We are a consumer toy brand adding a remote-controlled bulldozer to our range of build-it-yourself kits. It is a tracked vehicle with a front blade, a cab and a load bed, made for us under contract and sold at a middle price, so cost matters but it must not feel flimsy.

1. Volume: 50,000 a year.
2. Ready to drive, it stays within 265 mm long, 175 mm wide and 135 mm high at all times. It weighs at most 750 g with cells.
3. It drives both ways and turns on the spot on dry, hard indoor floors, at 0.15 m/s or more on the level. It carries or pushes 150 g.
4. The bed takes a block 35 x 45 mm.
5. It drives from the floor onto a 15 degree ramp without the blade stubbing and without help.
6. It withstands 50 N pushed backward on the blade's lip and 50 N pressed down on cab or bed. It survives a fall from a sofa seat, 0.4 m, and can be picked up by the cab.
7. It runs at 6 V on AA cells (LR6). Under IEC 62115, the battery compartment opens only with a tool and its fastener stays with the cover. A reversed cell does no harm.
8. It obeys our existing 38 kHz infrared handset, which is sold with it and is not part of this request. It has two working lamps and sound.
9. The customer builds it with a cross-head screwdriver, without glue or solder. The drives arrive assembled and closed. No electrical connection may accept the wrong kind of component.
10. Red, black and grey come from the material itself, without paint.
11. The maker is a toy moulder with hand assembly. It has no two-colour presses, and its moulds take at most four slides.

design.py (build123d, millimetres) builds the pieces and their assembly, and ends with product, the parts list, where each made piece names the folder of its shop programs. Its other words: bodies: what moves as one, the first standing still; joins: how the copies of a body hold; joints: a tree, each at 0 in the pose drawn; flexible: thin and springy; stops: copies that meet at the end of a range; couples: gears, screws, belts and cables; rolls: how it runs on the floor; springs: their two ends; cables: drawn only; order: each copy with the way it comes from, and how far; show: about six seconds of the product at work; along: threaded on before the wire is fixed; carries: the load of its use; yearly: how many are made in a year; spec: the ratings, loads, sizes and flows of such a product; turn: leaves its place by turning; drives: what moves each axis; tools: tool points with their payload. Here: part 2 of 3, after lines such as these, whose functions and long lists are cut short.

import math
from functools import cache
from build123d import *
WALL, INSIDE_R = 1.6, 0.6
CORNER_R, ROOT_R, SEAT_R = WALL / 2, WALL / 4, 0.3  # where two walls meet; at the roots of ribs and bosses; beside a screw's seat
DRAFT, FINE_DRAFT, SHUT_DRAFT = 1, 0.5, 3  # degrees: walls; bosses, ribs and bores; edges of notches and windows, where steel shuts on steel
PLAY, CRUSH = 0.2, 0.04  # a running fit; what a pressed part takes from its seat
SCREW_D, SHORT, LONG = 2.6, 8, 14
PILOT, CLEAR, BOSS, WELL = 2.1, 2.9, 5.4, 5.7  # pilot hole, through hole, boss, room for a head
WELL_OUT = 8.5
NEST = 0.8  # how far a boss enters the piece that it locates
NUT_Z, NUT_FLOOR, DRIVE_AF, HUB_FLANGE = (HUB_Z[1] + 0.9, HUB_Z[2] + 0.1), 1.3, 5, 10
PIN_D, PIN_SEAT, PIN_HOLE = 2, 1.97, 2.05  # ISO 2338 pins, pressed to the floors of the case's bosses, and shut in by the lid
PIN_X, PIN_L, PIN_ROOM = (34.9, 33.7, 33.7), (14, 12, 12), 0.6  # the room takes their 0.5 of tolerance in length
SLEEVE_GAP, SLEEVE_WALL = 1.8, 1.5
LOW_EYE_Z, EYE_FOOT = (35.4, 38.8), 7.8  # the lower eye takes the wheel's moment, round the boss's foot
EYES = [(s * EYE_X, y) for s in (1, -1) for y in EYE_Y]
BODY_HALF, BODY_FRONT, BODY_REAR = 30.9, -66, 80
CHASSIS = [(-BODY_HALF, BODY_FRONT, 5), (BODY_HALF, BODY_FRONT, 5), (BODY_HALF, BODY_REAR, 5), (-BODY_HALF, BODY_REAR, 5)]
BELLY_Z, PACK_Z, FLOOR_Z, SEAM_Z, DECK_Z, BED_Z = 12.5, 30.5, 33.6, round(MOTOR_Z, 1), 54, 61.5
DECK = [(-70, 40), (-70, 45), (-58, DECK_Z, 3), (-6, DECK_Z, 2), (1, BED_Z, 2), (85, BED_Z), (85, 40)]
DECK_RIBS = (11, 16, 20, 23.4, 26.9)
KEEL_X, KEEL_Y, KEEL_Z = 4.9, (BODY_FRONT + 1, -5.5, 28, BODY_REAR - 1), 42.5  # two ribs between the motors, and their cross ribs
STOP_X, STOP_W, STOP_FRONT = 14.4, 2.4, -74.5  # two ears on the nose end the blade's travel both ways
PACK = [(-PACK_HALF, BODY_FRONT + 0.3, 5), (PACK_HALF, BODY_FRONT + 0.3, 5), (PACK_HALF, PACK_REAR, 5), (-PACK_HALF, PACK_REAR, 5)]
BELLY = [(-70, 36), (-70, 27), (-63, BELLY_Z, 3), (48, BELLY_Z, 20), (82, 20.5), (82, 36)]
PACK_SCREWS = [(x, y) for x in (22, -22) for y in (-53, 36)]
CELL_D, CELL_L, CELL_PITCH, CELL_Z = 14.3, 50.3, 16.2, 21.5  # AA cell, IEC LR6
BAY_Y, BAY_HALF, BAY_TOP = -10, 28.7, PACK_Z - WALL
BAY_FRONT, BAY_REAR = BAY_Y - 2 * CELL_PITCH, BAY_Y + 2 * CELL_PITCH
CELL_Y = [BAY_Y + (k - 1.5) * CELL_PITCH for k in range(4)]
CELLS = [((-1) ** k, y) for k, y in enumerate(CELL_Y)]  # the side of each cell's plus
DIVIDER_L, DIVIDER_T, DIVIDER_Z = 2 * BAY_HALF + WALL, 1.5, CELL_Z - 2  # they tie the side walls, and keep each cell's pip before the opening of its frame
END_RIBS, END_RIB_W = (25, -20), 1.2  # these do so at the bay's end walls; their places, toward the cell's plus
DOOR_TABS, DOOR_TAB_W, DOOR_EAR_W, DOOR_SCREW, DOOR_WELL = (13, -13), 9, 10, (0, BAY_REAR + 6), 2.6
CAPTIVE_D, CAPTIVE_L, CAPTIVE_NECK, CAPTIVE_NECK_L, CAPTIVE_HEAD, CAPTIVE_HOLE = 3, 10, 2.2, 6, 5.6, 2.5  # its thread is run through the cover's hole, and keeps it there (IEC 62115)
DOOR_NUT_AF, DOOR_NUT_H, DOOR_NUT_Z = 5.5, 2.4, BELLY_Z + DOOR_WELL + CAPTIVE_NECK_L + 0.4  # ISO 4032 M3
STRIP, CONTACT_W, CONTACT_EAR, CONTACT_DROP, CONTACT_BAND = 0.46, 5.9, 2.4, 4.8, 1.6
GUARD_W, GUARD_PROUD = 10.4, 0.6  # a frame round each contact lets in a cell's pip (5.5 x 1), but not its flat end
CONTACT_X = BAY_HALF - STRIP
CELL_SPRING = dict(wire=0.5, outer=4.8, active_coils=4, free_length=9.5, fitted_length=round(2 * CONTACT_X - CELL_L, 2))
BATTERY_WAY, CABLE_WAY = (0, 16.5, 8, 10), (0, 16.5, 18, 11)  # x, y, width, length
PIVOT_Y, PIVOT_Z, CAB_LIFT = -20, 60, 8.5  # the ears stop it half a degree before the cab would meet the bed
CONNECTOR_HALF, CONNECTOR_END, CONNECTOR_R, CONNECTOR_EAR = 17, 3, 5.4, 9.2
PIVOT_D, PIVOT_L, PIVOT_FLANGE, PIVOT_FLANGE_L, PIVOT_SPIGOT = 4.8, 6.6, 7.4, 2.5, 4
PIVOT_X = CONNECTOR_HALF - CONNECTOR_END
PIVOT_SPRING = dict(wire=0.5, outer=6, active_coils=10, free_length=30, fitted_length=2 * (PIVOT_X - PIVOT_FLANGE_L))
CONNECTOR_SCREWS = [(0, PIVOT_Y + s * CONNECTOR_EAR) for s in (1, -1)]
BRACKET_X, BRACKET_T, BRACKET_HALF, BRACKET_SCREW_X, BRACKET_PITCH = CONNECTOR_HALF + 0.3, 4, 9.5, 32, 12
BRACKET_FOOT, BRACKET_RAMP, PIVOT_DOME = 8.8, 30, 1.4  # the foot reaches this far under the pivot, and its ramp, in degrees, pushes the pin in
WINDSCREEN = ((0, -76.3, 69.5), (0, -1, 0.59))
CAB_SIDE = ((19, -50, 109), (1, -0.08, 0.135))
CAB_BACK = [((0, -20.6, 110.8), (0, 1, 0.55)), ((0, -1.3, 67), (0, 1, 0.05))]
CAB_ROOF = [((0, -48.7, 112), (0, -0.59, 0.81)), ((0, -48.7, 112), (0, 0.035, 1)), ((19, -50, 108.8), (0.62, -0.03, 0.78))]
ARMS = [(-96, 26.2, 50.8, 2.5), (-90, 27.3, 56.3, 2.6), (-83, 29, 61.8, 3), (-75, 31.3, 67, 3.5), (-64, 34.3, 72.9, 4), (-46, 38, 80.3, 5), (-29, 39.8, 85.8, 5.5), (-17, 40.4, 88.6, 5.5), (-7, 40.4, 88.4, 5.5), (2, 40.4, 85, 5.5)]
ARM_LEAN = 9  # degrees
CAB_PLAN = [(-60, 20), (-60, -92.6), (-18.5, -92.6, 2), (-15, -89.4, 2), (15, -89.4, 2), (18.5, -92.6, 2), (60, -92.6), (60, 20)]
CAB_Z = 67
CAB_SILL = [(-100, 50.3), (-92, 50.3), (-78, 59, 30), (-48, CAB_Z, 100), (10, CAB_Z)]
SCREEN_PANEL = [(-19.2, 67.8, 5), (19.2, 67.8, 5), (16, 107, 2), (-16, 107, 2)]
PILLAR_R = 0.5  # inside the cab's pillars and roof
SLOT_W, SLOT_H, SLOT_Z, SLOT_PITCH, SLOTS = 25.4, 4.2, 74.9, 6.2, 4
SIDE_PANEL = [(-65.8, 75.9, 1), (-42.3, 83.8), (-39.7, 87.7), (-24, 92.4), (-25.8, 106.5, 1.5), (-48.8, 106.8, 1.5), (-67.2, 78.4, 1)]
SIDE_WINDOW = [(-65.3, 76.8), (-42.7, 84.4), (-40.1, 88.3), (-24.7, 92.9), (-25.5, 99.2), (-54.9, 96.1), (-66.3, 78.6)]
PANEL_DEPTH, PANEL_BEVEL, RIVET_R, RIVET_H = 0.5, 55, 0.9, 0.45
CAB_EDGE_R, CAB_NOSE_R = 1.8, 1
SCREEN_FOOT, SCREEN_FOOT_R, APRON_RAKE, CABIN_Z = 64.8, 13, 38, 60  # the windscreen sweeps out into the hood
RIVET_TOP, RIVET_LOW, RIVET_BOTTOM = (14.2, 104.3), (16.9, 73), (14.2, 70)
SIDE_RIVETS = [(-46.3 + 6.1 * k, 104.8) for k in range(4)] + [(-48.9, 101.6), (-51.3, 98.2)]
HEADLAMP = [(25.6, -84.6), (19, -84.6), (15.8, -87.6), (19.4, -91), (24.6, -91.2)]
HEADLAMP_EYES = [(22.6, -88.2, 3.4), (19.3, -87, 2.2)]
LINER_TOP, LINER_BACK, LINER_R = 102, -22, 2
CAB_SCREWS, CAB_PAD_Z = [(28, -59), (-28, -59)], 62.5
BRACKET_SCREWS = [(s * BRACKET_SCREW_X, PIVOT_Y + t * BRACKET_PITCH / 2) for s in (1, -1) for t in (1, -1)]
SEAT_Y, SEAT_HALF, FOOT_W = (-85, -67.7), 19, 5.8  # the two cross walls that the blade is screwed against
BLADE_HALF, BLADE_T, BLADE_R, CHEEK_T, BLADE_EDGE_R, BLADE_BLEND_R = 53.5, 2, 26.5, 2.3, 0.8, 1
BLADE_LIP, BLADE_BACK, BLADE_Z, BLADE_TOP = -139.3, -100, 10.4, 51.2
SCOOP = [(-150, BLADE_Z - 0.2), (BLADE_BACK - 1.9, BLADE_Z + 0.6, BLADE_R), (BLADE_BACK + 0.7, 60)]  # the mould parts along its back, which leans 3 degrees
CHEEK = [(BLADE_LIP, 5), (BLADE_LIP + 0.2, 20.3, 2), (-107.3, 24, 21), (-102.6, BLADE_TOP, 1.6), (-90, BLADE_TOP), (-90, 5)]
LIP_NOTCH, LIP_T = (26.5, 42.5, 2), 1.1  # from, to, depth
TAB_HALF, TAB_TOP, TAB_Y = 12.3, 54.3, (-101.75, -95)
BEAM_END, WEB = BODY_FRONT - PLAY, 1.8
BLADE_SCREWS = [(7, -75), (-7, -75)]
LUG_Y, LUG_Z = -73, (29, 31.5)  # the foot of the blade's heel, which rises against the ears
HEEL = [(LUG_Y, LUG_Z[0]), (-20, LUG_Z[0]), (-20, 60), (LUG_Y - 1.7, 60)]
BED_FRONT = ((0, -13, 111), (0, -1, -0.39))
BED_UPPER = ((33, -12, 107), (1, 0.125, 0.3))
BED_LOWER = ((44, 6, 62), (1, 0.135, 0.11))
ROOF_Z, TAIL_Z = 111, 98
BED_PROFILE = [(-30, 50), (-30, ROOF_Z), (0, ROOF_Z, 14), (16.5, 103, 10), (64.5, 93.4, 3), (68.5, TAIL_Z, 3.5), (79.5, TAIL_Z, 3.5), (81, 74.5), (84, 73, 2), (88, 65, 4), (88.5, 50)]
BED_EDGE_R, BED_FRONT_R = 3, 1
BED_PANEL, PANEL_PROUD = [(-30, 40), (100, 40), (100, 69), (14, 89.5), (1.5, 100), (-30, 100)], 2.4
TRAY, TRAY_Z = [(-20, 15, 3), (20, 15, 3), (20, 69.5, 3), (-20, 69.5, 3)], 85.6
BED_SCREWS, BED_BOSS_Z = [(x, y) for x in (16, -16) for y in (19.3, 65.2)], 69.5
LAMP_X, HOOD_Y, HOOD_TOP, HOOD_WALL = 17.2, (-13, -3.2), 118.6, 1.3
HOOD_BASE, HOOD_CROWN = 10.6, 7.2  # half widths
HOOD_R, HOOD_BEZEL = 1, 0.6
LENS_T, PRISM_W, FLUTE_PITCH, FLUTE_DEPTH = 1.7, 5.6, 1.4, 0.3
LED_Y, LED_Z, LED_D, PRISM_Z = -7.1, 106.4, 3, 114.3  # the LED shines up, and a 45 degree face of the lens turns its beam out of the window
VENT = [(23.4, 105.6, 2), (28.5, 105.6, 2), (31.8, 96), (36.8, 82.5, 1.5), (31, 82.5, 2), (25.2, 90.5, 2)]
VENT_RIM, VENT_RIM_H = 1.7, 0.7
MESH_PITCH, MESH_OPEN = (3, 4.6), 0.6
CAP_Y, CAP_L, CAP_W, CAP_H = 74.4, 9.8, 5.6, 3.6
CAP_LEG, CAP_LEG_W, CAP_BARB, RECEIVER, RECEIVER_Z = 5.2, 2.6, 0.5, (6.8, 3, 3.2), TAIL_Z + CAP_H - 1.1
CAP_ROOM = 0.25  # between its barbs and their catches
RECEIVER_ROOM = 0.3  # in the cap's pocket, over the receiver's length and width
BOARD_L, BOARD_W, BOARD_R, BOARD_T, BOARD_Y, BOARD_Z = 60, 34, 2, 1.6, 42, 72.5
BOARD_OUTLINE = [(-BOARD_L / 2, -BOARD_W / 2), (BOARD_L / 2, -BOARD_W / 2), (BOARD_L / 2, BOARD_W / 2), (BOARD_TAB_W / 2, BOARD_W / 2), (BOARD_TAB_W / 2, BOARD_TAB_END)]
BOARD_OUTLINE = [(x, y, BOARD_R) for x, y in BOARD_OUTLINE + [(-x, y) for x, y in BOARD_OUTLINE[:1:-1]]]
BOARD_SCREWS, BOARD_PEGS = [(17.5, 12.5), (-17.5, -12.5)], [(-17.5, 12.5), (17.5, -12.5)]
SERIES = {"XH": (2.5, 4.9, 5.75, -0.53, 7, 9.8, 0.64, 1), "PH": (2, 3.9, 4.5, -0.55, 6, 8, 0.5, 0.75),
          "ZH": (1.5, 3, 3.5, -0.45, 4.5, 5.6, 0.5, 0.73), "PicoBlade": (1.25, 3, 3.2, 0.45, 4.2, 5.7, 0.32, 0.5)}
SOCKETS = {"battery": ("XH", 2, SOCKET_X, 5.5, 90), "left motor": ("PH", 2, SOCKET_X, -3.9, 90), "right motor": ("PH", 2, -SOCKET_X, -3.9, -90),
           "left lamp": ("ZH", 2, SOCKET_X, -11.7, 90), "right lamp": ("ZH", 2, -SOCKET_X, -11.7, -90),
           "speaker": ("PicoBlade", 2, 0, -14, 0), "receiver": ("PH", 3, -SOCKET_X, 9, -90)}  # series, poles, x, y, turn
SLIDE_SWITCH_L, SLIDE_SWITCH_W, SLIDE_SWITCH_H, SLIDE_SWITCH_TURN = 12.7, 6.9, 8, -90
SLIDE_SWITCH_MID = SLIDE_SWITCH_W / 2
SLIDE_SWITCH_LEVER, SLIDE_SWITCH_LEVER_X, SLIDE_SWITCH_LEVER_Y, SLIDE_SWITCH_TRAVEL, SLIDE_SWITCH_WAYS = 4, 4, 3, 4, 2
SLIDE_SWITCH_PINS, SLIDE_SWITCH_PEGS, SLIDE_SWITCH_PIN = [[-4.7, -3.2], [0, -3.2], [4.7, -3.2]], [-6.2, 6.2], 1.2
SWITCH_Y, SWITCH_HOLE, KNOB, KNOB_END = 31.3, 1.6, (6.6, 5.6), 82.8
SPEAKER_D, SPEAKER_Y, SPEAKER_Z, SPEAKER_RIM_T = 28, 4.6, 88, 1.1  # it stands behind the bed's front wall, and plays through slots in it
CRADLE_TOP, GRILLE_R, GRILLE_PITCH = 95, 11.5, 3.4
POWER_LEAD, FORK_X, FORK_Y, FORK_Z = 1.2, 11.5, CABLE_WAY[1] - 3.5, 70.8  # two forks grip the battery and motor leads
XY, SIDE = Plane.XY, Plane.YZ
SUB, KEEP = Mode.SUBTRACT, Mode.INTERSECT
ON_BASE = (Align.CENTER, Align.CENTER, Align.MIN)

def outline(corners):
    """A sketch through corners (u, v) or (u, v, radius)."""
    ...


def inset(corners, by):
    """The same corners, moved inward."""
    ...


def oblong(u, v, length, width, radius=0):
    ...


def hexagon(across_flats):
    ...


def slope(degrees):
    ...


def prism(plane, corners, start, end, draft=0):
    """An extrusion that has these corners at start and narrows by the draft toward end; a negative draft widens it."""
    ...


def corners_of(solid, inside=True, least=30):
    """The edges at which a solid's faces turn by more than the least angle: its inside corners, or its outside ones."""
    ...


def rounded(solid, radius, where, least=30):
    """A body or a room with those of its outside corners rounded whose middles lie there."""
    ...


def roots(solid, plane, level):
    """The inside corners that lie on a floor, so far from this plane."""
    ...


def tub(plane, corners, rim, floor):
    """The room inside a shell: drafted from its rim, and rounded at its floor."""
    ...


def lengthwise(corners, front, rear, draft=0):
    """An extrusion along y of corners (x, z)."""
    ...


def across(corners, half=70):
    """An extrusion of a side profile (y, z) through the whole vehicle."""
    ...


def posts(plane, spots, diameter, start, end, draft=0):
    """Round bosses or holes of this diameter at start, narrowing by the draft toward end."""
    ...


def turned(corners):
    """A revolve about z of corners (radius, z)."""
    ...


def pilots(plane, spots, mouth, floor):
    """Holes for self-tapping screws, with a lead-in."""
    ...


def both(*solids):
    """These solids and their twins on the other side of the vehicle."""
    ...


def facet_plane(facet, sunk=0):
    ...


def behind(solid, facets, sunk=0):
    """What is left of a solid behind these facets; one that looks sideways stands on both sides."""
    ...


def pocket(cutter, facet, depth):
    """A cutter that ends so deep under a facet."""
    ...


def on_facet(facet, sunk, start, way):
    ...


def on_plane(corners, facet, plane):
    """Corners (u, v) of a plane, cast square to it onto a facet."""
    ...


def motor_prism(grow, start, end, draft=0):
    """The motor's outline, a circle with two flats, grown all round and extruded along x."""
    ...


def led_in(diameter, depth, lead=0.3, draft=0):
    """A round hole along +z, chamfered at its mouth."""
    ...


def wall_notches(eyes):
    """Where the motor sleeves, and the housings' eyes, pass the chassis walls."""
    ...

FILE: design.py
def make_chassis_bottom():
    floor = FLOOR_Z + WALL
    lifted_lug = across(oblong(LUG_Y, LUG_Z[1] - 10, 60, 20)).rotate(Axis((0, PIVOT_Y, PIVOT_Z), (-1, 0, 0)), CAB_LIFT)
    ear = prism(XY, oblong(STOP_X, (STOP_FRONT + BODY_FRONT + 1) / 2, STOP_W, BODY_FRONT + 1 - STOP_FRONT), SEAM_Z, FLOOR_Z, FINE_DRAFT) - lifted_lug
    gusset = across([(BODY_FRONT + 1, SEAM_Z - 0.4), (BODY_FRONT + 3, SEAM_Z - 0.4), (BODY_FRONT + 14, KEEL_Z), (KEEL_Y[1], KEEL_Z), (KEEL_Y[1], floor), (BODY_FRONT + 1, floor)])  # bridges the eye's notch
    with BuildPart() as chassis:
        add(prism(XY, CHASSIS, SEAM_Z, FLOOR_Z, DRAFT))
        add(tub(XY, inset(CHASSIS, WALL), SEAM_Z, floor), mode=SUB)
        add(posts(XY, EYES, BOSS, SEAM_Z, floor, -FINE_DRAFT))
        add([Pos(*spot) * turned([(0, floor), (EYE_FOOT / 2, floor), (EYE_FOOT / 2 - 0.05, LOW_EYE_Z[1]), (BOSS / 2, LOW_EYE_Z[1] + 1.2), (0, LOW_EYE_Z[1] + 1.2)]) for spot in EYES])
        add(pilots(XY, EYES, SEAM_Z, floor + 1), mode=SUB)
        keel = [oblong(KEEL_X, (KEEL_Y[0] + KEEL_Y[-1]) / 2, 1.3, KEEL_Y[-1] - KEEL_Y[0]), *(oblong((BODY_HALF + KEEL_X) / 2 - 0.7, y, BODY_HALF - KEEL_X - 0.8, 1.2) for y in KEEL_Y[1:3])]
        add(both(*(prism(XY, corners, KEEL_Z, floor, -FINE_DRAFT) for corners in keel)))
        add(both(*ear.solids(), *(gusset & prism(XY, oblong(STOP_X, 0, 1.1, 140), SEAM_Z, floor, -FINE_DRAFT)).solids()))
        fillet(roots(chassis.part, XY, floor), ROOT_R)
        add(wall_notches(True), mode=SUB)
        add(posts(XY, PACK_SCREWS, WELL_OUT, floor, floor + NEST))
        add(posts(XY, PACK_SCREWS, BOSS + 0.15, FLOOR_Z, FLOOR_Z + NEST) + posts(XY, PACK_SCREWS, CLEAR, FLOOR_Z, floor + NEST), mode=SUB)
        add(prism(XY, oblong(*BATTERY_WAY, 3), FLOOR_Z, floor), mode=SUB)
    return chassis.part


def make_chassis_top():
    with BuildPart() as chassis:
        add(prism(XY, CHASSIS, SEAM_Z, BED_Z + 1, DRAFT))
        add(across(DECK), mode=KEEP)
        add(rounded(prism(XY, inset(CHASSIS, WALL), SEAM_Z, BED_Z, DRAFT) & across(inset(DECK, WALL)), CORNER_R, lambda at: at.Z > SEAM_Z + 0.1), mode=SUB)
        for x, y in EYES:
            deck = DECK_Z if y < 0 else BED_Z
            add(posts(XY, [(x, y)], WELL_OUT, SEAM_Z, deck - 1, -FINE_DRAFT))
            add(posts(XY, [(x, y)], WELL, SEAM_Z + WALL, deck, -FINE_DRAFT) + posts(XY, [(x, y)], CLEAR, SEAM_Z, deck), mode=SUB)
        ribs = [prism(XY, oblong(x, 14.7, 1.5, 51), BED_Z - 1, SEAM_Z + 2.6, FINE_DRAFT) & across(inset(DECK, WALL / 2)) for x in DECK_RIBS]
        add(both(*(rib - motor_prism(SLEEVE_GAP + SLEEVE_WALL + PLAY, 0, BODY_HALF) for rib in ribs)))  # arches over the motors
        add([prism(XY, oblong(0, y, 2 * BODY_HALF - WALL, 1.2), DECK_Z - 1, SEAM_Z + 0.6, FINE_DRAFT) for _, y in CONNECTOR_SCREWS])  # carry the cab's pivot
        fillet(roots(chassis.part, XY, BED_Z - WALL) + roots(chassis.part, XY, DECK_Z - WALL), ROOT_R)
        add(wall_notches(False), mode=SUB)
        add(posts(XY, CONNECTOR_SCREWS, BOSS, PIVOT_Z + NEST, DECK_Z - WALL - 0.4, -FINE_DRAFT))
        add(pilots(XY, CONNECTOR_SCREWS, PIVOT_Z + NEST, PIVOT_Z + NEST - 7.4), mode=SUB)
        well, sole = oblong(BRACKET_X + BRACKET_T / 2 + 0.3, PIVOT_Y, BRACKET_T + 0.6, 12, 0.6), PIVOT_Z - BRACKET_FOOT - 0.5  # for the brackets' feet
        add(both(prism(XY, inset(well, -1.3), DECK_Z - 1, sole - 1.3, DRAFT)))
        add(both(prism(XY, well, sole, DECK_Z, -DRAFT)), mode=SUB)
        add(posts(XY, BED_SCREWS, BOSS, BED_BOSS_Z, BED_Z, -FINE_DRAFT))
        add(pilots(XY, BED_SCREWS, BED_BOSS_Z, BED_Z), mode=SUB)
        add(prism(XY, oblong(*CABLE_WAY, 3), BED_Z - WALL, BED_Z), mode=SUB)
    return chassis.part


def door_notches():
    return [prism(XY, oblong(x, BAY_FRONT - 0.8, DOOR_TAB_W + 0.6, 2.6), BELLY_Z, BELLY_Z + 2 * WALL + PLAY) for x in DOOR_TABS]


def at_cell_ends(solid):
    """A solid drawn at the left wall on y = 0, at both ends of every cell."""
    return both(*(Pos(0, y) * solid for y in CELL_Y))


def contact_pockets():
    """Open from above; the contact's foot stands behind a lip, which is chamfered to let the pip out."""
    face, foot, top = CONTACT_X - GUARD_PROUD, CELL_Z - CONTACT_DROP - 0.1, PACK_Z + WALL
    lean, shut = (top - foot) * slope(FINE_DRAFT), (top - foot - 1.4) * slope(SHUT_DRAFT)
    profile = [(BAY_HALF, foot), (CONTACT_X - 0.1, foot), (CONTACT_X - 0.1, foot + 0.9), (face, foot + 1.4), (face - shut, top), (BAY_HALF + lean, top)]
    return at_cell_ends((lengthwise(profile, -5, 5) & prism(XY, oblong(BAY_HALF, 0, 10, CONTACT_W + 0.1), foot, top, -SHUT_DRAFT)).solids()[0])


def make_battery_pack_bottom():
    floor, length = BELLY_Z + WALL, BAY_REAR - BAY_FRONT
    seat, face = floor + DOOR_WELL, CONTACT_X - GUARD_PROUD
    guard = lengthwise([(BAY_HALF + 0.3, floor), (face + 0.04, floor + 2.9), (face - 0.065, BAY_TOP), (BAY_HALF + 0.3, BAY_TOP)], -10, 10)  # its ramp leads the pip in
    with BuildPart() as pack:
        add(prism(XY, PACK, PACK_Z, BELLY_Z - 1, FINE_DRAFT))
        add(across(BELLY), mode=KEEP)
        room = prism(XY, inset(PACK, WALL), PACK_Z, BELLY_Z, FINE_DRAFT) & across(inset(BELLY, WALL))
        rooms = room - prism(XY, oblong(0, BAY_Y, 70, length + 2 * WALL), PACK_Z, BELLY_Z, -FINE_DRAFT)
        add([rounded(room, CORNER_R, lambda at: at.Z < PACK_Z - 0.1, 15) for room in rooms.solids()], mode=SUB)
        add(prism(XY, oblong(0, DOOR_SCREW[1] + 0.5, DOOR_EAR_W + 3.6, 13), floor, seat + WALL, DRAFT))
        add(prism(XY, oblong(0, DOOR_SCREW[1] - 0.7, DOOR_NUT_AF + 3.7, DOOR_NUT_AF + 4.3, 0.8), seat, DOOR_NUT_Z + DOOR_NUT_H + 1, FINE_DRAFT))
        add(rounded(prism(XY, oblong(0, BAY_Y, 2 * BAY_HALF, length), BAY_TOP, BELLY_Z, -FINE_DRAFT), CORNER_R, lambda at: at.Z > floor and abs(at.Y - BAY_Y) > 1), mode=SUB)  # four AA cells
        add(prism(XY, oblong(0, DOOR_SCREW[1] - 2, DOOR_EAR_W + 0.4, 14.8, 2), BELLY_Z, seat, DRAFT), mode=SUB)
        add([Pos(*DOOR_SCREW) * prism(XY, hexagon(DOOR_NUT_AF + 0.1), DOOR_NUT_Z, PACK_Z, -DRAFT), *posts(XY, [DOOR_SCREW], CAPTIVE_D + 0.4, DOOR_NUT_Z, seat, -DRAFT)], mode=SUB)
        add(door_notches(), mode=SUB)
        add([prism(XY, oblong(0, y + CELL_PITCH / 2, DIVIDER_L, DIVIDER_T), BAY_TOP, DIVIDER_Z, FINE_DRAFT) for y in CELL_Y[:3]])
        fillet(roots(pack.part, XY, BAY_TOP).filter_by(lambda edge: abs((edge @ 0.5).X) < BAY_HALF - 1), ROOT_R)
        for (side, _), wall in zip(CELLS[::3], (BAY_FRONT, BAY_REAR)):
            add([prism(XY, oblong(side * x, wall, END_RIB_W, DIVIDER_T), BAY_TOP, DIVIDER_Z, FINE_DRAFT) for x in END_RIBS])
        add(at_cell_ends((guard & prism(XY, oblong(BAY_HALF, 0, 10, GUARD_W), BAY_TOP, BELLY_Z, FINE_DRAFT)).solids()[0]))
        ears = [oblong(CONTACT_X - 0.7, s * (CONTACT_W / 2 + 2.2), 1.2, 2.4) for s in (1, -1)]
        add([stop for ear in ears for stop in at_cell_ends(prism(XY, ear, PACK_Z, PACK_Z + 1.3, DRAFT))])  # keep the contacts' tops against the wall
        add(contact_pockets(), mode=SUB)
        reach = CELL_SPRING["free_length"] + 0.5
        add([prism(XY, oblong(-side * (CONTACT_X - reach / 2), y, reach, CELL_SPRING["outer"] + 0.6), BAY_TOP, PACK_Z) for side, y in CELLS], mode=SUB)  # the springs pass here
        add(posts(XY, PACK_SCREWS, BOSS, FLOOR_Z + NEST, floor, -FINE_DRAFT))
        fillet(roots(pack.part, XY, floor).filter_by(GeomType.CIRCLE), ROOT_R)
        add(pilots(XY, PACK_SCREWS, FLOOR_Z + NEST, floor + 2), mode=SUB)
    return pack.part


def make_battery_pack_top():
    with BuildPart() as lid:
        add(prism(XY, PACK, PACK_Z, FLOOR_Z, DRAFT))
        add(prism(XY, inset(PACK, WALL), PACK_Z, FLOOR_Z - 1.4, DRAFT), mode=SUB)
        add(posts(XY, PACK_SCREWS, BOSS + 0.25, PACK_Z, FLOOR_Z), mode=SUB)
        add(prism(XY, oblong(*BATTERY_WAY, 3), PACK_Z, FLOOR_Z), mode=SUB)
        over_nut = DOOR_NUT_Z + DOOR_NUT_H + 0.1  # a hollow peg shuts the cover's nut in
        add(posts(XY, [DOOR_SCREW], DOOR_NUT_AF - 0.1, over_nut, FLOOR_Z - 1, -FINE_DRAFT))
        add(posts(XY, [DOOR_SCREW], CAPTIVE_D + 0.4, over_nut, FLOOR_Z - 1.4, FINE_DRAFT), mode=SUB)
    return lid.part


def make_battery_cover():
    top, front, rear, half, ear = BELLY_Z + WALL, BAY_FRONT + 0.4, BAY_REAR - 0.1, BAY_HALF - 0.1, DOOR_EAR_W / 2
    end = DOOR_SCREW[1] + 5
    with BuildPart() as cover:
        add(prism(XY, [(-half, front, 1), (half, front, 1), (half, rear, 1), (ear, rear), (ear, end, 2), (-ear, end, 2), (-ear, rear), (-half, rear, 1)], BELLY_Z, top, DRAFT))
        for x in DOOR_TABS:
            add(prism(SIDE, [(BAY_FRONT - 4, top), (BAY_FRONT + 2.8, top), (BAY_FRONT + 1.6, top + WALL), (BAY_FRONT - 3.2, top + WALL), (BAY_FRONT - 4, top + 0.9)], x - DOOR_TAB_W / 2, x + DOOR_TAB_W / 2))
        add(posts(XY, [DOOR_SCREW], CAPTIVE_HEAD + 3.4, top, top + DOOR_WELL, DRAFT))
        add(posts(XY, [DOOR_SCREW], CAPTIVE_HEAD + 0.6, BELLY_Z, BELLY_Z + DOOR_WELL, DRAFT), mode=SUB)  # sinks the head
        add(posts(XY, [DOOR_SCREW], CAPTIVE_HOLE, BELLY_Z, top + DOOR_WELL), mode=SUB)
        add([prism(XY, oblong(0, rear - 5 - 2.5 * k, 16, 1.2, 0.5), BELLY_Z, BELLY_Z + 0.4) for k in range(3)], mode=SUB)  # thumb grip
    return cover.part


def contact_corners(cells):
    """A band that stands on the bay's roof, with a tongue down to each cell; the cells' axes lie on y = 0."""
    roof, tongue = PACK_Z - CELL_Z, CONTACT_W / 2
    half = (cells - 1) * CELL_PITCH / 2 + tongue + CONTACT_EAR
    corners = [(half, roof, 0.3), (half, roof + CONTACT_BAND, 0.5), (-half, roof + CONTACT_BAND, 0.5), (-half, roof, 0.3)]
    for x in ((k - (cells - 1) / 2) * CELL_PITCH for k in range(cells)):
        corners += [(x - tongue, roof), (x - tongue, -CONTACT_DROP, 1), (x + tongue, -CONTACT_DROP, 1), (x + tongue, roof)]
    return corners


def battery_contact(cells):
    """Dropped in from above, and shut in by the pack's top."""
    with BuildPart() as contact:
        extrude(outline(contact_corners(cells)), STRIP)
    return contact.part


def make_bridge_contact():
    return battery_contact(2)


def make_end_contact():
    return battery_contact(1)


def coil(spring):
    with BuildPart() as tube:
        Cylinder(spring["outer"] / 2, spring["fitted_length"], align=ON_BASE)
        Cylinder(spring["outer"] / 2 - spring["wire"], spring["fitted_length"], align=ON_BASE, mode=SUB)
    return tube.part


def make_contact_spring():
    return coil(CELL_SPRING)


# ---------------------------------------------------------------- cab connector: the origin is the middle of the pivot

CONNECTOR_EARS = [(0, CONNECTOR_EAR), (0, -CONNECTOR_EAR)]


def connector_room():
    """The bore for spring and flanges, and the pins' two guides."""
    return posts(SIDE, [(0, 0)], PIVOT_FLANGE + 0.3, -PIVOT_X, PIVOT_X) + connector_guides()


def connector_guides():
    return both(*posts(SIDE, [(0, 0)], PIVOT_D + PLAY, PIVOT_X, CONNECTOR_HALF + 0.2))


def make_connector_bottom():
    depth = DECK_Z - PIVOT_Z
    with BuildPart() as connector:
        add(prism(XY, oblong(0, 0, 2 * CONNECTOR_HALF, 2 * CONNECTOR_R), 0, depth, DRAFT))
        chamfer(connector.edges().filter_by(Axis.X).group_by(Axis.Z)[0], 2.5)
        add(posts(XY, CONNECTOR_EARS, WELL_OUT, 0, depth, DRAFT))
        add(connector_room(), mode=SUB)
        add(posts(XY, CONNECTOR_EARS, BOSS + 0.15, 0, depth, -FINE_DRAFT), mode=SUB)
    return connector.part


def make_connector_top():
    with BuildPart() as connector:
        add(prism(XY, oblong(0, 0, 2 * CONNECTOR_HALF, 2 * CONNECTOR_R), 0, CONNECTOR_R, DRAFT))
        chamfer(connector.edges().filter_by(Axis.X).group_by(Axis.Z)[-1], 2.8)
        add(prism(XY, oblong(0, 0, WELL_OUT, 2 * CONNECTOR_EAR + WELL_OUT, 4), 0, WALL + NEST, DRAFT))
        add(connector_room(), mode=SUB)
        add([Pos(*spot) * led_in(BOSS + 0.15, NEST, 0.2) for spot in CONNECTOR_EARS] + posts(XY, CONNECTOR_EARS, CLEAR, 0, WALL + NEST), mode=SUB)
    return connector.part


def make_connector_pin():
    """z = 0 is the flange's front. Its spigot grips the spring's closed end."""
    nose, flange, spigot = PIVOT_D / 2, PIVOT_FLANGE / 2, (PIVOT_SPRING["outer"] + CRUSH) / 2 - PIVOT_SPRING["wire"]
    tail = -PIVOT_FLANGE_L - PIVOT_SPIGOT
    with BuildPart() as pin:
        add(turned([(0, PIVOT_L), (nose, PIVOT_L, PIVOT_DOME), (nose, 0), (flange, 0), (flange, -PIVOT_FLANGE_L), (spigot, -PIVOT_FLANGE_L), (spigot, -PIVOT_FLANGE_L - 1.2), (spigot - 0.35, tail),
                    (1.1, tail), (0.95, PIVOT_L - 1.6), (0, PIVOT_L - 1.6)]))
    return pin.part


def make_connector_spring():
    return coil(PIVOT_SPRING)


def make_cab_bracket():
    """The origin is the pivot, on the eye's inner face."""
    top, reach = CAB_Z - PIVOT_Z, BRACKET_SCREW_X - BRACKET_X
    with BuildPart() as bracket:
        add(prism(SIDE, [(-BRACKET_HALF + 1, top), (BRACKET_HALF - 1, top), (3, -BRACKET_FOOT, 2), (-3, -BRACKET_FOOT, 2)], 0, BRACKET_T))
        add(prism(XY, oblong(BRACKET_T / 2, 0, BRACKET_T, 30), top, -BRACKET_FOOT, FINE_DRAFT), mode=KEEP)
        rise = BRACKET_T - 0.8
        add(lengthwise([(0, -BRACKET_FOOT), (rise, -BRACKET_FOOT), (0, rise / slope(BRACKET_RAMP) - BRACKET_FOOT)], -10, 10), mode=SUB)
        add(prism(XY, oblong((reach + 3.5) / 2, 0, reach + 3.5, 2 * BRACKET_HALF, 0.8), top, top - WALL, FINE_DRAFT))
        add(prism(Plane.XZ, [(1, top - 1), (1, 2.9), (BRACKET_T + 1, 2.9), (reach, top - 1)], -0.55, 0.55))
        add(posts(SIDE, [(0, 0)], PIVOT_D + PLAY, -1, BRACKET_T + 1), mode=SUB)
        add(posts(XY, [(reach, s * BRACKET_PITCH / 2) for s in (1, -1)], CLEAR, top - WALL, top), mode=SUB)
    return bracket.part


# ---------------------------------------------------------------- cab

@cache
def cabin(sunk=0):
    (_, y, z), (_, _, rake) = WINDSCREEN
    foot = y - rake * (z - SCREEN_FOOT)
    profile = [(foot - (SCREEN_FOOT - CABIN_Z) / slope(APRON_RAKE), CABIN_Z), (foot, SCREEN_FOOT, SCREEN_FOOT_R), (y + rake * (120 - z), 120), (10, 120), (10, CABIN_Z)]
    return behind(across(inset(profile, sunk), 40), [CAB_SIDE, *CAB_BACK, *CAB_ROOF], sunk)


@cache
def arms(sunk=0):
    """The hood and both loader arms, lofted through their rows and closed at nose and back."""
    sections = []
    for k, (y, half, top, radius) in enumerate(ARMS):
        before, after = ARMS[max(k - 1, 0)], ARMS[min(k + 1, len(ARMS) - 1)]
        foot = half + (top - 40) * slope(ARM_LEAN) - sunk * 1.04
        top -= sunk * math.hypot(1, (after[2] - before[2]) / (after[0] - before[0]))
        half, radius = foot - (top - 40) * slope(ARM_LEAN), max(radius - sunk, 0.9)
        sections.append(outline([(-foot, 40), (foot, 40), (half, top, radius), (-half, top, radius)]).outer_wire().moved(Plane.XZ.offset(-y).location))
    body = Solid.make_loft(sections) & prism(XY, inset(CAB_PLAN, max(sunk, 0)), 50, 100, DRAFT)
    return behind(body.solids()[0], CAB_BACK, max(sunk, 0))


def under_sill(raised=0):
    """All that lies under the cab's lower edge."""
    return across(inset([*CAB_SILL, (10, 30), (-100, 30)], -raised))


def rivets():
    top, low, bottom = RIVET_TOP, RIVET_LOW, RIVET_BOTTOM
    screen = [(top[0] * k / 3, top[1]) for k in range(-3, 4)] + [(bottom[0] * k / 5, bottom[1]) for k in range(-5, 6, 2)]
    screen += [(s * (top[0] + (low[0] - top[0]) * k / 8), top[1] + (low[1] - top[1]) * k / 8) for s in (1, -1) for k in range(1, 9)]
    head = turned([(0, -0.3), (RIVET_R, -0.3), (RIVET_R - 0.45, RIVET_H), (0, RIVET_H)])
    seat = lambda facet, start, way: head.moved(Plane(on_facet(facet, PANEL_DEPTH, start, way), z_dir=facet[1]).location)
    return [seat(WINDSCREEN, (x, 0, z), (0, 1, 0)) for x, z in screen] + both(*(seat(CAB_SIDE, (0, y, z), (1, 0, 0)) for y, z in SIDE_RIVETS))


def headlamp():
    bezel = prism(XY, HEADLAMP, 51, 70) - prism(XY, inset(HEADLAMP, 0.7), 51, 70)
    eyes = [posts(XY, [(x, y)], d, 51, 70)[0] for x, y, d in HEADLAMP_EYES]
    return Compound([bezel, *eyes]).intersect(arms(-0.45)).solids()


def cab_openings():
    """The windscreen's slots, and the left window."""
    slots = [pocket(lengthwise(oblong(0, SLOT_Z + k * SLOT_PITCH, SLOT_W, SLOT_H, 0.8), -100, -40), WINDSCREEN, WALL + 0.3) for k in range(SLOTS)]
    return slots, pocket(prism(SIDE, SIDE_WINDOW, 10, 50), CAB_SIDE, WALL + 0.3)


def panel(corners, facet, plane):
    """A sunk field with a bevel round it."""
    return prism(facet_plane(facet), on_plane(corners, facet, plane), -PANEL_DEPTH, 0.05, -PANEL_BEVEL)


def make_cab_top():
    slots, window = cab_openings()
    on_pillars = lambda at: at.Z > 84 or at.Z > CABIN_Z + WALL + 0.5 and at.Y < -40 and abs(at.X) > 15
    with BuildPart() as cab:
        add(cabin())
        fillet(cab.edges().filter_by(lambda e: e.center().Z > 84 or e.center().Z > CABIN_Z + 0.5 and e.center().Y < -40 and abs(e.center().X) > 15), CAB_EDGE_R)
        add(arms().fillet(CAB_NOSE_R, [arms().edges().filter_by(lambda e: abs(e.center().X) < 1 and e.center().Z > 52).sort_by(Axis.Y)[0]]))
        add(both(*headlamp()))
        add([rounded(cabin(WALL), PILLAR_R, on_pillars, 15), rounded(arms(WALL), INSIDE_R, lambda at: at.Z > CABIN_Z and at.Y > PIVOT_Y, 15)], mode=SUB)
        add(under_sill(), mode=SUB)
        add([panel(SCREEN_PANEL, WINDSCREEN, Plane.XZ), *both(panel(SIDE_PANEL, CAB_SIDE, SIDE))], mode=SUB)
        add(slots + both(window), mode=SUB)
        add(rivets())
        for spots, seat, deep in ((CAB_SCREWS, CAB_PAD_Z + 2.4, 73), (BRACKET_SCREWS, CAB_Z + 1, 85)):
            add([post & arms(WALL / 2) for post in posts(XY, spots, BOSS - 0.2, seat, 95, -FINE_DRAFT)])
            add(pilots(XY, spots, seat, deep), mode=SUB)
    return cab.part


@cache
def liner(sunk):
    """The dark dome that stands behind the cab's slots and windows."""
    dome = behind(Solid.make_box(80, 110, 65, Plane((-40, -100, 50))), [WINDSCREEN, CAB_SIDE], WALL + 0.5 + sunk)
    dome = behind(dome, [((0, 0, LINER_TOP), (0, 0, 1)), ((0, LINER_BACK, LINER_TOP), (0, 1, 0.04))], sunk)
    return rounded(dome, LINER_R - sunk, lambda at: at.Z > CABIN_Z)

def make_cab_bottom():
    front, rear = SEAT_Y
    beneath = under_sill(0.8) + liner(0.6)
    walls = [oblong(0, front, 2 * TAB_HALF, 1.2), oblong(0, rear, 2 * SEAT_HALF, 1.3), *(oblong(x, (front + rear) / 2, 1.2, rear - front) for x, _ in BLADE_SCREWS)]
    seat = [prism(XY, corners, BLADE_TOP, 85, -FINE_DRAFT) for corners in walls]
    with BuildPart() as floor:
        add(under_sill(WALL) & arms(WALL + 0.3))
        add(liner(0))
        fillet(corners_of(floor.part).filter_by(lambda edge: not under_sill(WALL / 2).is_inside(edge @ 0.5)), CORNER_R)
        add([liner(1.3), under_sill(), across(oblong(-96.5, 55, 20, 30))], mode=SUB)
        add([wall & beneath for wall in seat + posts(XY, BLADE_SCREWS, BOSS, BLADE_TOP - NEST, 85, -FINE_DRAFT)])
        add((prism(XY, oblong(0, rear, 60, 1.3), BLADE_TOP, 85, -FINE_DRAFT) & liner(0.6)) - under_sill())
        add(both(prism(XY, oblong(SEAT_HALF - FOOT_W / 2, rear, FOOT_W, 1.3), BLADE_TOP, SEAM_Z, FINE_DRAFT)))  # stand on the chassis' ears
        fillet(corners_of(floor.part, least=25).filter_by(lambda edge: (edge @ 0.5).Y < rear + 2 and (edge @ 0.5).Z > BLADE_TOP + 0.1 and edge.length > 3), SEAT_R)
        add(pilots(XY, BLADE_SCREWS, BLADE_TOP - NEST, BLADE_TOP - NEST - WALL + LONG + 0.7), mode=SUB)
        add([post & under_sill(0.8) for post in posts(XY, CAB_SCREWS, WELL_OUT, CAB_PAD_Z, 70, -DRAFT)])
        add(posts(XY, CAB_SCREWS, BOSS + 0.1, CAB_PAD_Z + 2.4, 72, -DRAFT) + posts(XY, BRACKET_SCREWS, BOSS, CAB_Z + 1, 72), mode=SUB)
        add(posts(XY, CAB_SCREWS + BRACKET_SCREWS, CLEAR, 60, 72), mode=SUB)
    return floor.part


# ---------------------------------------------------------------- blade

def scoop(sunk=0):
    return inset([*SCOOP, (-150, 60)], sunk)


def make_blade():
    under = BLADE_TOP - WALL
    start, end, deep = LIP_NOTCH
    back = across(scoop()).shell()
    on_back = lambda edge: back.distance_to(edge.center()) < 0.01
    with BuildPart() as blade:
        add(across(scoop()) & across(CHEEK))
        add(prism(XY, oblong(0, -120, 2 * BLADE_HALF, 100), BLADE_Z - 1, 60, FINE_DRAFT), mode=KEEP)
        fillet(blade.edges().filter_by(lambda e: abs(e.center().X) > BLADE_HALF - 1 and e.center().Z > 12 and not on_back(e)), BLADE_EDGE_R)
        room = across(scoop(BLADE_T)) + across([(-145, 16), (-145, BLADE_Z + LIP_T), (BLADE_LIP, BLADE_Z + LIP_T), (-127, BLADE_Z + 2.7), (-127, 16)])
        room = (room & prism(XY, oblong(0, -120, 2 * (BLADE_HALF - CHEEK_T), 100), BLADE_Z, 60, -FINE_DRAFT)).solids()[0]
        add(room.fillet(BLADE_BLEND_R, [e for e in room.edges() if abs(e.center().X) > 50 and e.center().Y > -143 and e.center().Z < 50]), mode=SUB)
        fillet(blade.edges().filter_by(lambda e: abs(abs(e.center().X) - BLADE_HALF + CHEEK_T) < 0.3 and 21 < e.center().Z < 22 and e.center().Y < -125), BLADE_EDGE_R - 0.2)
        add(both(prism(XY, [(start - deep, BLADE_LIP - deep), (end + deep, BLADE_LIP - deep), (end - deep, BLADE_LIP + deep), (start + deep, BLADE_LIP + deep)], 5, 16)), mode=SUB)
        add(prism(XY, oblong(0, (BLADE_BACK + LUG_Y) / 2, 2 * TAB_HALF, LUG_Y - BLADE_BACK + 2), under, BLADE_TOP))
        web = across([(BLADE_BACK - 1, under), (LUG_Y + 1, under), (LUG_Y + 1, LUG_Z[0]), (-107, 17.6), (-109, 20), (BLADE_BACK - 2, 36)]) - across(scoop(BLADE_T / 2))
        add(both(*(web & prism(XY, oblong(TAB_HALF - WEB / 2, -85, WEB, 60), under, 15, FINE_DRAFT)).solids()))
        for width, top in ((2 * TAB_HALF + 0.9, BLADE_TOP), (2 * STOP_X + STOP_W + 0.8, LUG_Z[1])):  # the heel passes a knock to the chassis' nose
            add(prism(XY, oblong(0, BEAM_END - 5, width, 10), LUG_Z[0], top, FINE_DRAFT) & across(HEEL))
        add(prism(XY, oblong(0, BEAM_END - WALL - 6, 2 * (TAB_HALF - WEB), 12), under, LUG_Z[0], -FINE_DRAFT), mode=SUB)
        tab = oblong(0, sum(TAB_Y) / 2, 2 * TAB_HALF, TAB_Y[1] - TAB_Y[0], 1.2)
        add(prism(XY, tab, BLADE_TOP - 1, TAB_TOP, 3))
        fillet(blade.edges().group_by(Axis.Z)[-1], BLADE_EDGE_R)
        add(prism(XY, oblong(0, TAB_Y[1] - 3, 2 * TAB_HALF - 4.4, 3), under, TAB_TOP - WALL, DRAFT), mode=SUB)
        add(posts(XY, BLADE_SCREWS, WELL_OUT, under, under - NEST))
        x, y = BLADE_SCREWS[0]  # ribs box in both screws
        add([prism(XY, corners, under, under - 7, FINE_DRAFT) for corners in (oblong(0, y - 3.7, 2 * TAB_HALF - WEB, 1.3), *(oblong(s * (x - 3.7), y + 2, 1.3, 11.4) for s in (1, -1)))])
        add(posts(XY, BLADE_SCREWS, BOSS + 0.15, BLADE_TOP, BLADE_TOP - NEST) + posts(XY, BLADE_SCREWS, CLEAR, 45, BLADE_TOP), mode=SUB)
    return blade.part


# ---------------------------------------------------------------- bed

@cache
def bed_body(sunk=0):
    """The bed's outer body, run on past its front and bottom."""
    profile = across(inset(BED_PROFILE, sunk))
    side = facet_plane(BED_UPPER, sunk)
    flat = [tuple(side.to_local_coords(on_facet(BED_UPPER, 0, (0, y, z), (1, 0, 0))))[:2] for y, z in BED_PANEL]
    with BuildPart() as body:
        add(behind(profile, [BED_UPPER], sunk))
        rails = body.edges().filter_by(lambda e: abs(e.center().X) > 10 and e.center().Y < 60 and e.center().Z > 94 - sunk and abs(e.tangent_at().Y) > 0.5)
        fillet(rails, BED_EDGE_R - sunk)
        add([bulge & profile for bulge in both(prism(side, inset(flat, 0.41 * sunk - 0.5), -0.5, PANEL_PROUD, 45))])
    return behind(body.part.solids()[0], [BED_LOWER], sunk)


def bed_cut(solid, sunk=0):
    """What lies behind the bed's raked front and above its bottom."""
    return behind(solid, [BED_FRONT, ((0, 0, BED_Z), (0, 0, -1))], sunk)


def hood(x=LAMP_X, foot=ROOF_Z - 4):
    base = HOOD_BASE + (HOOD_BASE - HOOD_CROWN) * (ROOF_Z - foot) / (HOOD_TOP - ROOF_Z)
    return [(x - base, foot), (x + base, foot), (x + HOOD_CROWN, HOOD_TOP, 2.2), (x - HOOD_CROWN, HOOD_TOP, 2.2)]


LAMP_WINDOW = [(LAMP_X - 8.3, ROOF_Z + 0.4), (LAMP_X + 8.3, ROOF_Z + 0.4), (LAMP_X + 6, HOOD_TOP - 2.2, 1), (LAMP_X - 6, HOOD_TOP - 2.2, 1)]
WALL_TOP = ROOF_Z - WALL - PLAY
TRAY_UNDER = TRAY_Z - WALL
LENS_FRONT = HOOD_Y[0] + HOOD_WALL - 0.1
BOARD_TOP = BOARD_Z + BOARD_T
SWITCH_FRONT, SWITCH_Z = BOARD_Y + SWITCH_Y + SLIDE_SWITCH_H / 2, BOARD_TOP + SLIDE_SWITCH_MID
SWITCH_WINDOW = oblong(0, KNOB_END - 2.5, KNOB[0] + SLIDE_SWITCH_TRAVEL + 0.8, 5.1)


def switch_window():
    """In the tail: its sill lies behind the knob, so that the bed's top goes on over it."""
    return prism(XY, SWITCH_WINDOW, SWITCH_Z + KNOB[1] / 2 + 0.4, BOARD_Z - 2.5, -SHUT_DRAFT)


def cap_hole():
    return [prism(XY, oblong(0, CAP_Y, length, width), TAIL_Z, TAIL_Z - CAP_LEG, -FINE_DRAFT) for length, width in ((CAP_L + 0.25, CAP_LEG_W + 0.15), (RECEIVER[0] + 0.5, RECEIVER[1] + 0.5))]


def lamp_bezel():
    return (lengthwise(inset(LAMP_WINDOW, -HOOD_BEZEL - 0.3), HOOD_Y[0] - 0.2, HOOD_Y[0] + HOOD_BEZEL + 0.1, 45) & across(oblong(0, LAMP_WINDOW[0][1] + 10, 60, 20))).solids()[0]


def tray(grown=0):
    """The room for the load, rounded at its floor."""
    return rounded(prism(XY, inset(TRAY, -grown), TRAY_Z - grown, 120, -DRAFT), CORNER_R + grown, lambda at: at.Z < TRAY_Z + 1)


def bed_room():
    """The inside of the bed's top, rounded behind the side panels and round the tray."""
    room = rounded(bed_body(WALL), CORNER_R, lambda at: HOOD_Y[0] - 7 < at.Y < CAP_Y and at.Z > BED_Z)
    return rounded(room - tray(WALL), CORNER_R, lambda at: tray(WALL).distance_to(at) < 0.01)


def make_bed_top():
    front, back = HOOD_Y
    hood_plan = lambda sunk, start: prism(XY, inset(oblong(LAMP_X, (front + back) / 2, 40, back - front), sunk), start, 125, DRAFT)
    lamp = (lengthwise(hood(foot=ROOF_Z - 1.5), -20, 0) & hood_plan(0, ROOF_Z - 1.5)).solids()[0]
    grip, ceiling = LENS_FRONT + LENS_T - CRUSH, HOOD_TOP - HOOD_WALL + PLAY
    lens_rib = across([(grip + 0.6, ROOF_Z), (back - 0.8, ROOF_Z), (back - 0.8, ceiling), (grip - (ceiling - WALL_TOP) * slope(DRAFT), ceiling), (grip - 3 * slope(DRAFT), WALL_TOP + 3)])
    with BuildPart() as bed:
        add(bed_cut(bed_body()))
        fillet(corners_of(bed.part), CORNER_R)
        fillet(bed.faces().filter_by(facet_plane(BED_FRONT)).edges().filter_by(lambda e: e.center().Z > BED_Z + 1), BED_FRONT_R)
        add(bed_room(), mode=SUB)
        add(tray(), mode=SUB)
        add(both(behind(lamp.fillet(HOOD_R, [e for e in lamp.edges() if e.center().Z > ROOF_Z + 1 and abs(e.tangent_at().Y) < 0.5]), [BED_FRONT])))
        add(both(rounded(lengthwise(inset(hood(), HOOD_WALL), -20, 0) & hood_plan(HOOD_WALL - 0.1, WALL_TOP), INSIDE_R, lambda at: at.Y > LED_Y and at.Z > ROOF_Z)), mode=SUB)
        add(both(lengthwise(LAMP_WINDOW, front - 1, front + 3), lamp_bezel()), mode=SUB)
        for side in (1, -1):  # these ribs grip the lens by its prism, and press its pane against the window
            add(both(*(lens_rib & prism(XY, oblong(LAMP_X + side * ((PRISM_W - CRUSH) / 2 + 0.5), LED_Y, 1, 20), WALL_TOP, ceiling, -DRAFT)).solids()))
        add(both(*(prism(XY, oblong(CAP_L / 2 + 0.8, CAP_Y + 0.3, 1.3, 8.4), TAIL_Z - CAP_LEG, TAIL_Z - 1, -FINE_DRAFT) & bed_body(WALL / 2)).solids()))  # the cap's barbs catch under these
        add([*cap_hole(), switch_window()], mode=SUB)
        add(posts(XY, BED_SCREWS, WELL_OUT, BED_BOSS_Z, TRAY_Z - 0.5, -FINE_DRAFT))
        fillet(corners_of(bed.part).filter_by(lambda edge: abs((edge @ 0.5).Z - TRAY_UNDER) < 0.5 and abs((edge @ 0.5).X) < TRAY[1][0] + 1), ROOT_R)
        add([rounded(well, SEAT_R, lambda at: at.Z < TRAY_UNDER) for well in posts(XY, BED_SCREWS, WELL, BED_BOSS_Z + WALL, TRAY_Z, -FINE_DRAFT)], mode=SUB)
        add(posts(XY, BED_SCREWS, CLEAR, BED_BOSS_Z, TRAY_Z), mode=SUB)
        add(prism(XY, oblong(0, SPEAKER_Y + 0.5, 1.2, 4), SPEAKER_Z + SPEAKER_D / 2 + 0.1, ROOF_Z, -FINE_DRAFT) & bed_body(WALL / 2))  # keeps the speaker in its cradle
    return bed.part


def mesh_holes():
    """Diamond holes, taller than wide."""
    field, (wide, high) = outline(inset(VENT, 1)), MESH_PITCH
    spots = [(23.4 + wide * (i + j % 2 / 2), 84.5 + high * j / 2) for i in range(6) for j in range(10)]
    across_x, across_z = (MESH_OPEN * pitch / 2 for pitch in MESH_PITCH)
    return [lengthwise([(x - across_x, z), (x, z - across_z), (x + across_x, z), (x, z + across_z)], -20, 5) for x, z in spots if field.is_inside((x, z, 0))]


def grille_slots():
    """Before the speaker."""
    columns = [k * GRILLE_PITCH for k in range(-3, 4)]
    return [pocket(lengthwise(oblong(x, SPEAKER_Z, 1.5, 2 * math.sqrt(GRILLE_R ** 2 - x ** 2), 0.6), -30, 10), BED_FRONT, WALL + 0.3) for x in columns]


def speaker_cradle():
    """A baffle and two rails between two cheeks, which run on to the bed's front posts."""
    rim, foot, post = SPEAKER_D / 2, BED_Z + 1, BED_SCREWS[0][1] - WELL_OUT / 2 + 0.8
    back, standing = SPEAKER_Y + SPEAKER_RIM_T, lambda corners, top=CRADLE_TOP: prism(XY, corners, foot, top, FINE_DRAFT)
    baffle = standing(oblong(0, SPEAKER_Y - 0.8, SPEAKER_D + 1, 1.8)) - lengthwise(oblong(0, SPEAKER_Z + 20, SPEAKER_D - 3.6, 40 + SPEAKER_D - 3.6, rim - 1.9), -10, 10)
    cheek = across([(-8, foot), (post, foot), (post, BED_BOSS_Z - 0.5), (back + 2.5, BED_BOSS_Z - 0.5), (back + 1.3, CRADLE_TOP), (-8, CRADLE_TOP)]) & standing(oblong(rim + 0.85, 0, 1.8, 60))
    parts = [baffle, standing(oblong(0, back, 1.3, 3), SPEAKER_Z - rim), *both(cheek.solids()[0], standing(oblong(rim - 0.5, back + 0.75, 2.6, 1.8)))]
    return [behind(part.solids()[0], [BED_FRONT], WALL / 2) for part in parts]


def make_bed_bottom():
    floor = BED_Z + WALL
    on_board = lambda spots: [(x, BOARD_Y + y) for x, y in spots]
    vent = on_plane(VENT, BED_FRONT, Plane.XZ)
    rim = prism(facet_plane(BED_FRONT), inset(vent, -VENT_RIM), 0, VENT_RIM_H, 40)
    with BuildPart() as bed:
        add(bed_cut(bed_body(WALL + PLAY)))
        add(bed_cut(Solid.make_box(120, 140, 80, Plane((-60, -40, 50))), WALL), mode=SUB)
        fillet(roots(bed.part, XY, floor), CORNER_R)
        add(both(rim))
        add(both(prism(facet_plane(BED_FRONT), inset(vent, 0.4), -PANEL_DEPTH, VENT_RIM_H + 0.1, -35)), mode=SUB)
        add(both(*mesh_holes()) + grille_slots(), mode=SUB)
        add(posts(XY, BED_SCREWS, WELL_OUT, BED_BOSS_Z, floor, -FINE_DRAFT))
        add(posts(XY, BED_SCREWS, BOSS + PLAY, BED_BOSS_Z, BED_Z, -FINE_DRAFT), mode=SUB)
        add(posts(XY, on_board(BOARD_SCREWS), BOSS, BOARD_Z, floor, -FINE_DRAFT) + posts(XY, on_board(BOARD_PEGS), 4, BOARD_Z, floor, -FINE_DRAFT))
        fillet(roots(bed.part, XY, floor), ROOT_R)
        add(posts(XY, on_board(BOARD_PEGS), 2.7, BOARD_Z, BOARD_Z + 2.2, 2))
        add(pilots(XY, on_board(BOARD_SCREWS), BOARD_Z, floor - 0.4) + posts(XY, on_board(BOARD_PEGS), 1.9, BED_Z, BOARD_Z - 1.4, DRAFT), mode=SUB)
        add(prism(XY, oblong(*CABLE_WAY, 3), BED_Z, floor), mode=SUB)
        add(speaker_cradle())
        fillet(corners_of(bed.part, least=120).sort_by(SortBy.LENGTH)[-1], ROOT_R)  # where the baffle leaves the front wall
        fillet(corners_of(bed.part).filter_by(lambda edge: 1.4 < abs((edge @ 0.5).X) - SPEAKER_D / 2 < 1.9 and (edge @ 0.5).Y < FORK_Y - 1), ROOT_R)  # outside the cheeks
        shelf = oblong(0, KNOB_END - 3.7, KNOB[0] + SLIDE_SWITCH_TRAVEL + 0.9, 7.6)  # bears the board's tab, and closes the switch's window from below
        add(prism(XY, shelf, BOARD_Z, floor, -FINE_DRAFT))
        fillet(roots(bed.part, XY, floor).filter_by(lambda edge: (edge @ 0.5).Y > BOARD_Y), ROOT_R)
        add(rounded(prism(XY, inset(shelf, 1.3), BOARD_Z - 1.3, BED_Z, -FINE_DRAFT), INSIDE_R, lambda at: at.Z > BED_Z + 1), mode=SUB)
        for side in (1, -1):
            fork = oblong(FORK_X, FORK_Y + side * (POWER_LEAD / 2 + 0.8), 1.4, 1.6)
            add(both(prism(XY, fork, 78, floor, -FINE_DRAFT) - prism(XY, oblong(0, FORK_Y, 60, POWER_LEAD - 0.1), FORK_Z, 80, -FINE_DRAFT)))
        add(both(prism(XY, oblong(FORK_X, FORK_Y, 1.4, 2), FORK_Z, floor, -FINE_DRAFT)))
        fillet(corners_of(bed.part).filter_by(lambda edge: abs(abs((edge @ 0.5).X) - SPEAKER_D / 2) < 0.3 and (edge @ 0.5).Y < 0), CORNER_R)  # inside the cradle's cheeks, on the front wall
    return bed.part


def make_roof_lens():
    """The origin is the LED's seat. The prism's face reflects totally, and the pane's flutes spread the beam."""
    front, foot, turn, back = LENS_FRONT - LED_Y, WALL_TOP - LED_Z, PRISM_Z - LED_Z, LED_D / 2 + 1.1
    pane = [(x, z - LED_Z, 2 * radius) for x, z, radius in inset(hood(0, WALL_TOP - HOOD_WALL - 0.15), HOOD_WALL + 0.15)]
    top, bore = max(c[1] for c in pane), LED_D / 2 + 0.08
    flutes = [[(x - FLUTE_PITCH / 2 + 0.2, front - 0.1), (x + FLUTE_PITCH / 2 - 0.2, front - 0.1), (x, front + FLUTE_DEPTH)] for x in (k * FLUTE_PITCH for k in range(-3, 4))]
    with BuildPart() as lens:
        add(lengthwise(pane, front, front + LENS_T))
        add(prism(XY, oblong(0, front + LENS_T / 2, 30, LENS_T), foot, top, DRAFT), mode=KEEP)
        add([prism(XY, flute, 0, top + 1).rotate(Axis((0, front, foot), (-1, 0, 0)), DRAFT) for flute in flutes], mode=SUB)
        add(across([(front + 1, foot), (back, foot), (back - 0.05, turn - back + 0.05), (turn - top + PLAY, top - PLAY), (front + 1, top - PLAY)]) & prism(XY, oblong(0, 0, PRISM_W, 20), foot, top, DRAFT))
        add(prism(XY, oblong(0, 0, PRISM_W, 2 * back), foot, 1, DRAFT))
        add(turned([(0, 1), (bore + 0.15, 1), (bore, 1.2), (bore - 0.04, 4.8), (1, 5.3), (0, 5.3)]), mode=SUB)  # the LED is glued in at its flange, since a press would craze the polycarbonate
    return lens.part


def make_receiver_cap():
    """z = 0 is the tailgate's top, on which it stands."""
    end, catch, depth = CAP_L / 2, -CAP_LEG - CAP_ROOM, RECEIVER_Z - TAIL_Z
    leg = [(end - 1.1, 0), (end, 0), (end + 0.05, catch), (end + 0.05 + CAP_BARB, catch), (end + CAP_BARB, catch - 0.4), (end - 0.2, catch - 1.7), (end - 1, catch - 1.7)]
    seat = oblong(0, 0, RECEIVER[0] + RECEIVER_ROOM, RECEIVER[1] + RECEIVER_ROOM)
    with BuildPart() as cap:
        add(prism(XY, oblong(0, 0, CAP_L, CAP_W, 1.5), 0, CAP_H, 3))
        fillet(cap.edges().group_by(Axis.Z)[-1], 1.1)
        add(both(*(lengthwise(leg, -5, 5) & prism(XY, oblong(0, 0, 20, CAP_LEG_W), 0, catch - 2, SHUT_DRAFT)).solids()))
        add([prism(XY, seat, 0, depth), prism(XY, inset(seat, -0.2), 0, 0.3, 45)], mode=SUB)  # the receiver is glued in with clear epoxy, since a press would craze the polycarbonate
    return cap.part


SHUTTER_Z = 0.3


def make_switch_cover():
    """Pressed on the lever, and shut in by its flange. z = 0 is the switch's front."""
    flange, end, grip = SHUTTER_Z + 1.1, KNOB_END - SWITCH_FRONT, oblong(0, 0, SLIDE_SWITCH_LEVER_X - CRUSH, SLIDE_SWITCH_LEVER_Y - CRUSH)
    with BuildPart() as cover:
        add(prism(XY, oblong(0, 0, KNOB[0] + 2 * SLIDE_SWITCH_TRAVEL + 2.6, KNOB[1] + 3.8, 1), SHUTTER_Z, flange))
        add(prism(XY, oblong(0, 0, *KNOB, 0.5), flange, end, FINE_DRAFT))
        add([prism(XY, grip, SHUTTER_Z, SLIDE_SWITCH_LEVER), prism(XY, inset(grip, -0.3), SHUTTER_Z, SHUTTER_Z + 0.4, 45)], mode=SUB)
        add([prism(XY, oblong(x, 0, 0.8, 8), end - 0.4, end + 1) for x in (-1.8, 0, 1.8)], mode=SUB)
    return cover.part


def pole_spots(name):
    series, poles, *_ = SOCKETS[name]
    return [((k - (poles - 1) / 2) * SERIES[series][0], 0) for k in range(poles)]


def socket_pins(name):
    *_, x, y, turn = SOCKETS[name]
    return [(x + along * math.cos(math.radians(turn)), y + along * math.sin(math.radians(turn))) for along, _ in pole_spots(name)]


SWITCH_PINS = [(x, SWITCH_Y + y) for x, y in SLIDE_SWITCH_PINS + [[x, 0] for x in SLIDE_SWITCH_PEGS]]


def make_main_board():
    with BuildPart() as board:
        with BuildSketch():
            add(outline(BOARD_OUTLINE))
            with Locations(*BOARD_SCREWS, *BOARD_PEGS):
                Circle(CLEAR / 2, mode=SUB)
            with Locations(*SWITCH_PINS):
                Circle(SWITCH_HOLE / 2, mode=SUB)
            for name, (series, *_) in SOCKETS.items():
                with Locations(*socket_pins(name)):
                    Circle(SERIES[series][-1] / 2, mode=SUB)
        extrude(amount=BOARD_T)
    return board.part


# ---------------------------------------------------------------- bought parts

def tapping_screw(length, flange=0):
    shank, head = SCREW_D / 2, 2.45
    under = [(flange / 2, 0), (flange / 2, 0.6), (head, 0.6)] if flange else [(head, 0)]
    with BuildPart() as screw:
        add(turned([(0, -length), (0.25, -length), (shank, 2.08 - length), (shank, 0), *under, (head, 1.25), (1.65, 2.16), (0, 2.16)]))
        with Locations((0, 0, 2.16)):
            Box(2.6, 0.6, 2.4, mode=SUB)
            Box(0.6, 2.6, 2.4, mode=SUB)
    return screw.part


def make_short_screw():
    return tapping_screw(SHORT)


def make_long_screw():
    return tapping_screw(LONG)


def make_flanged_screw():
    return tapping_screw(SHORT, flange=HUB_FLANGE)


def make_captive_screw():
    head, shank, neck = CAPTIVE_HEAD / 2, CAPTIVE_D / 2, CAPTIVE_NECK / 2
    with BuildPart() as screw:
        add(turned([(0, -CAPTIVE_L), (shank - 0.35, -CAPTIVE_L), (shank, 0.35 - CAPTIVE_L), (shank, -CAPTIVE_NECK_L), (neck, -CAPTIVE_NECK_L), (neck, 0), (head, 0), (head, 2.4, 1.1), (0, 2.4)]))
        with Locations((0, 0, 2.4)):
            Box(3, 0.7, 2.8, mode=SUB)
            Box(0.7, 3, 2.8, mode=SUB)
    return screw.part


def make_cover_nut():
    with BuildPart() as nut:
        add(prism(XY, hexagon(DOOR_NUT_AF), 0, DOOR_NUT_H))
        Cylinder(CAPTIVE_D / 2, DOOR_NUT_H, align=ON_BASE, mode=SUB)
    return nut.part


def dowel(length):
    with BuildPart() as pin:
        Cylinder(PIN_D / 2, length, align=ON_BASE)
        chamfer(pin.edges().filter_by(GeomType.CIRCLE), 0.2)
    return pin.part


def make_gear_pin():
    return dowel(PIN_L[1])


def make_long_gear_pin():
    return dowel(PIN_L[0])
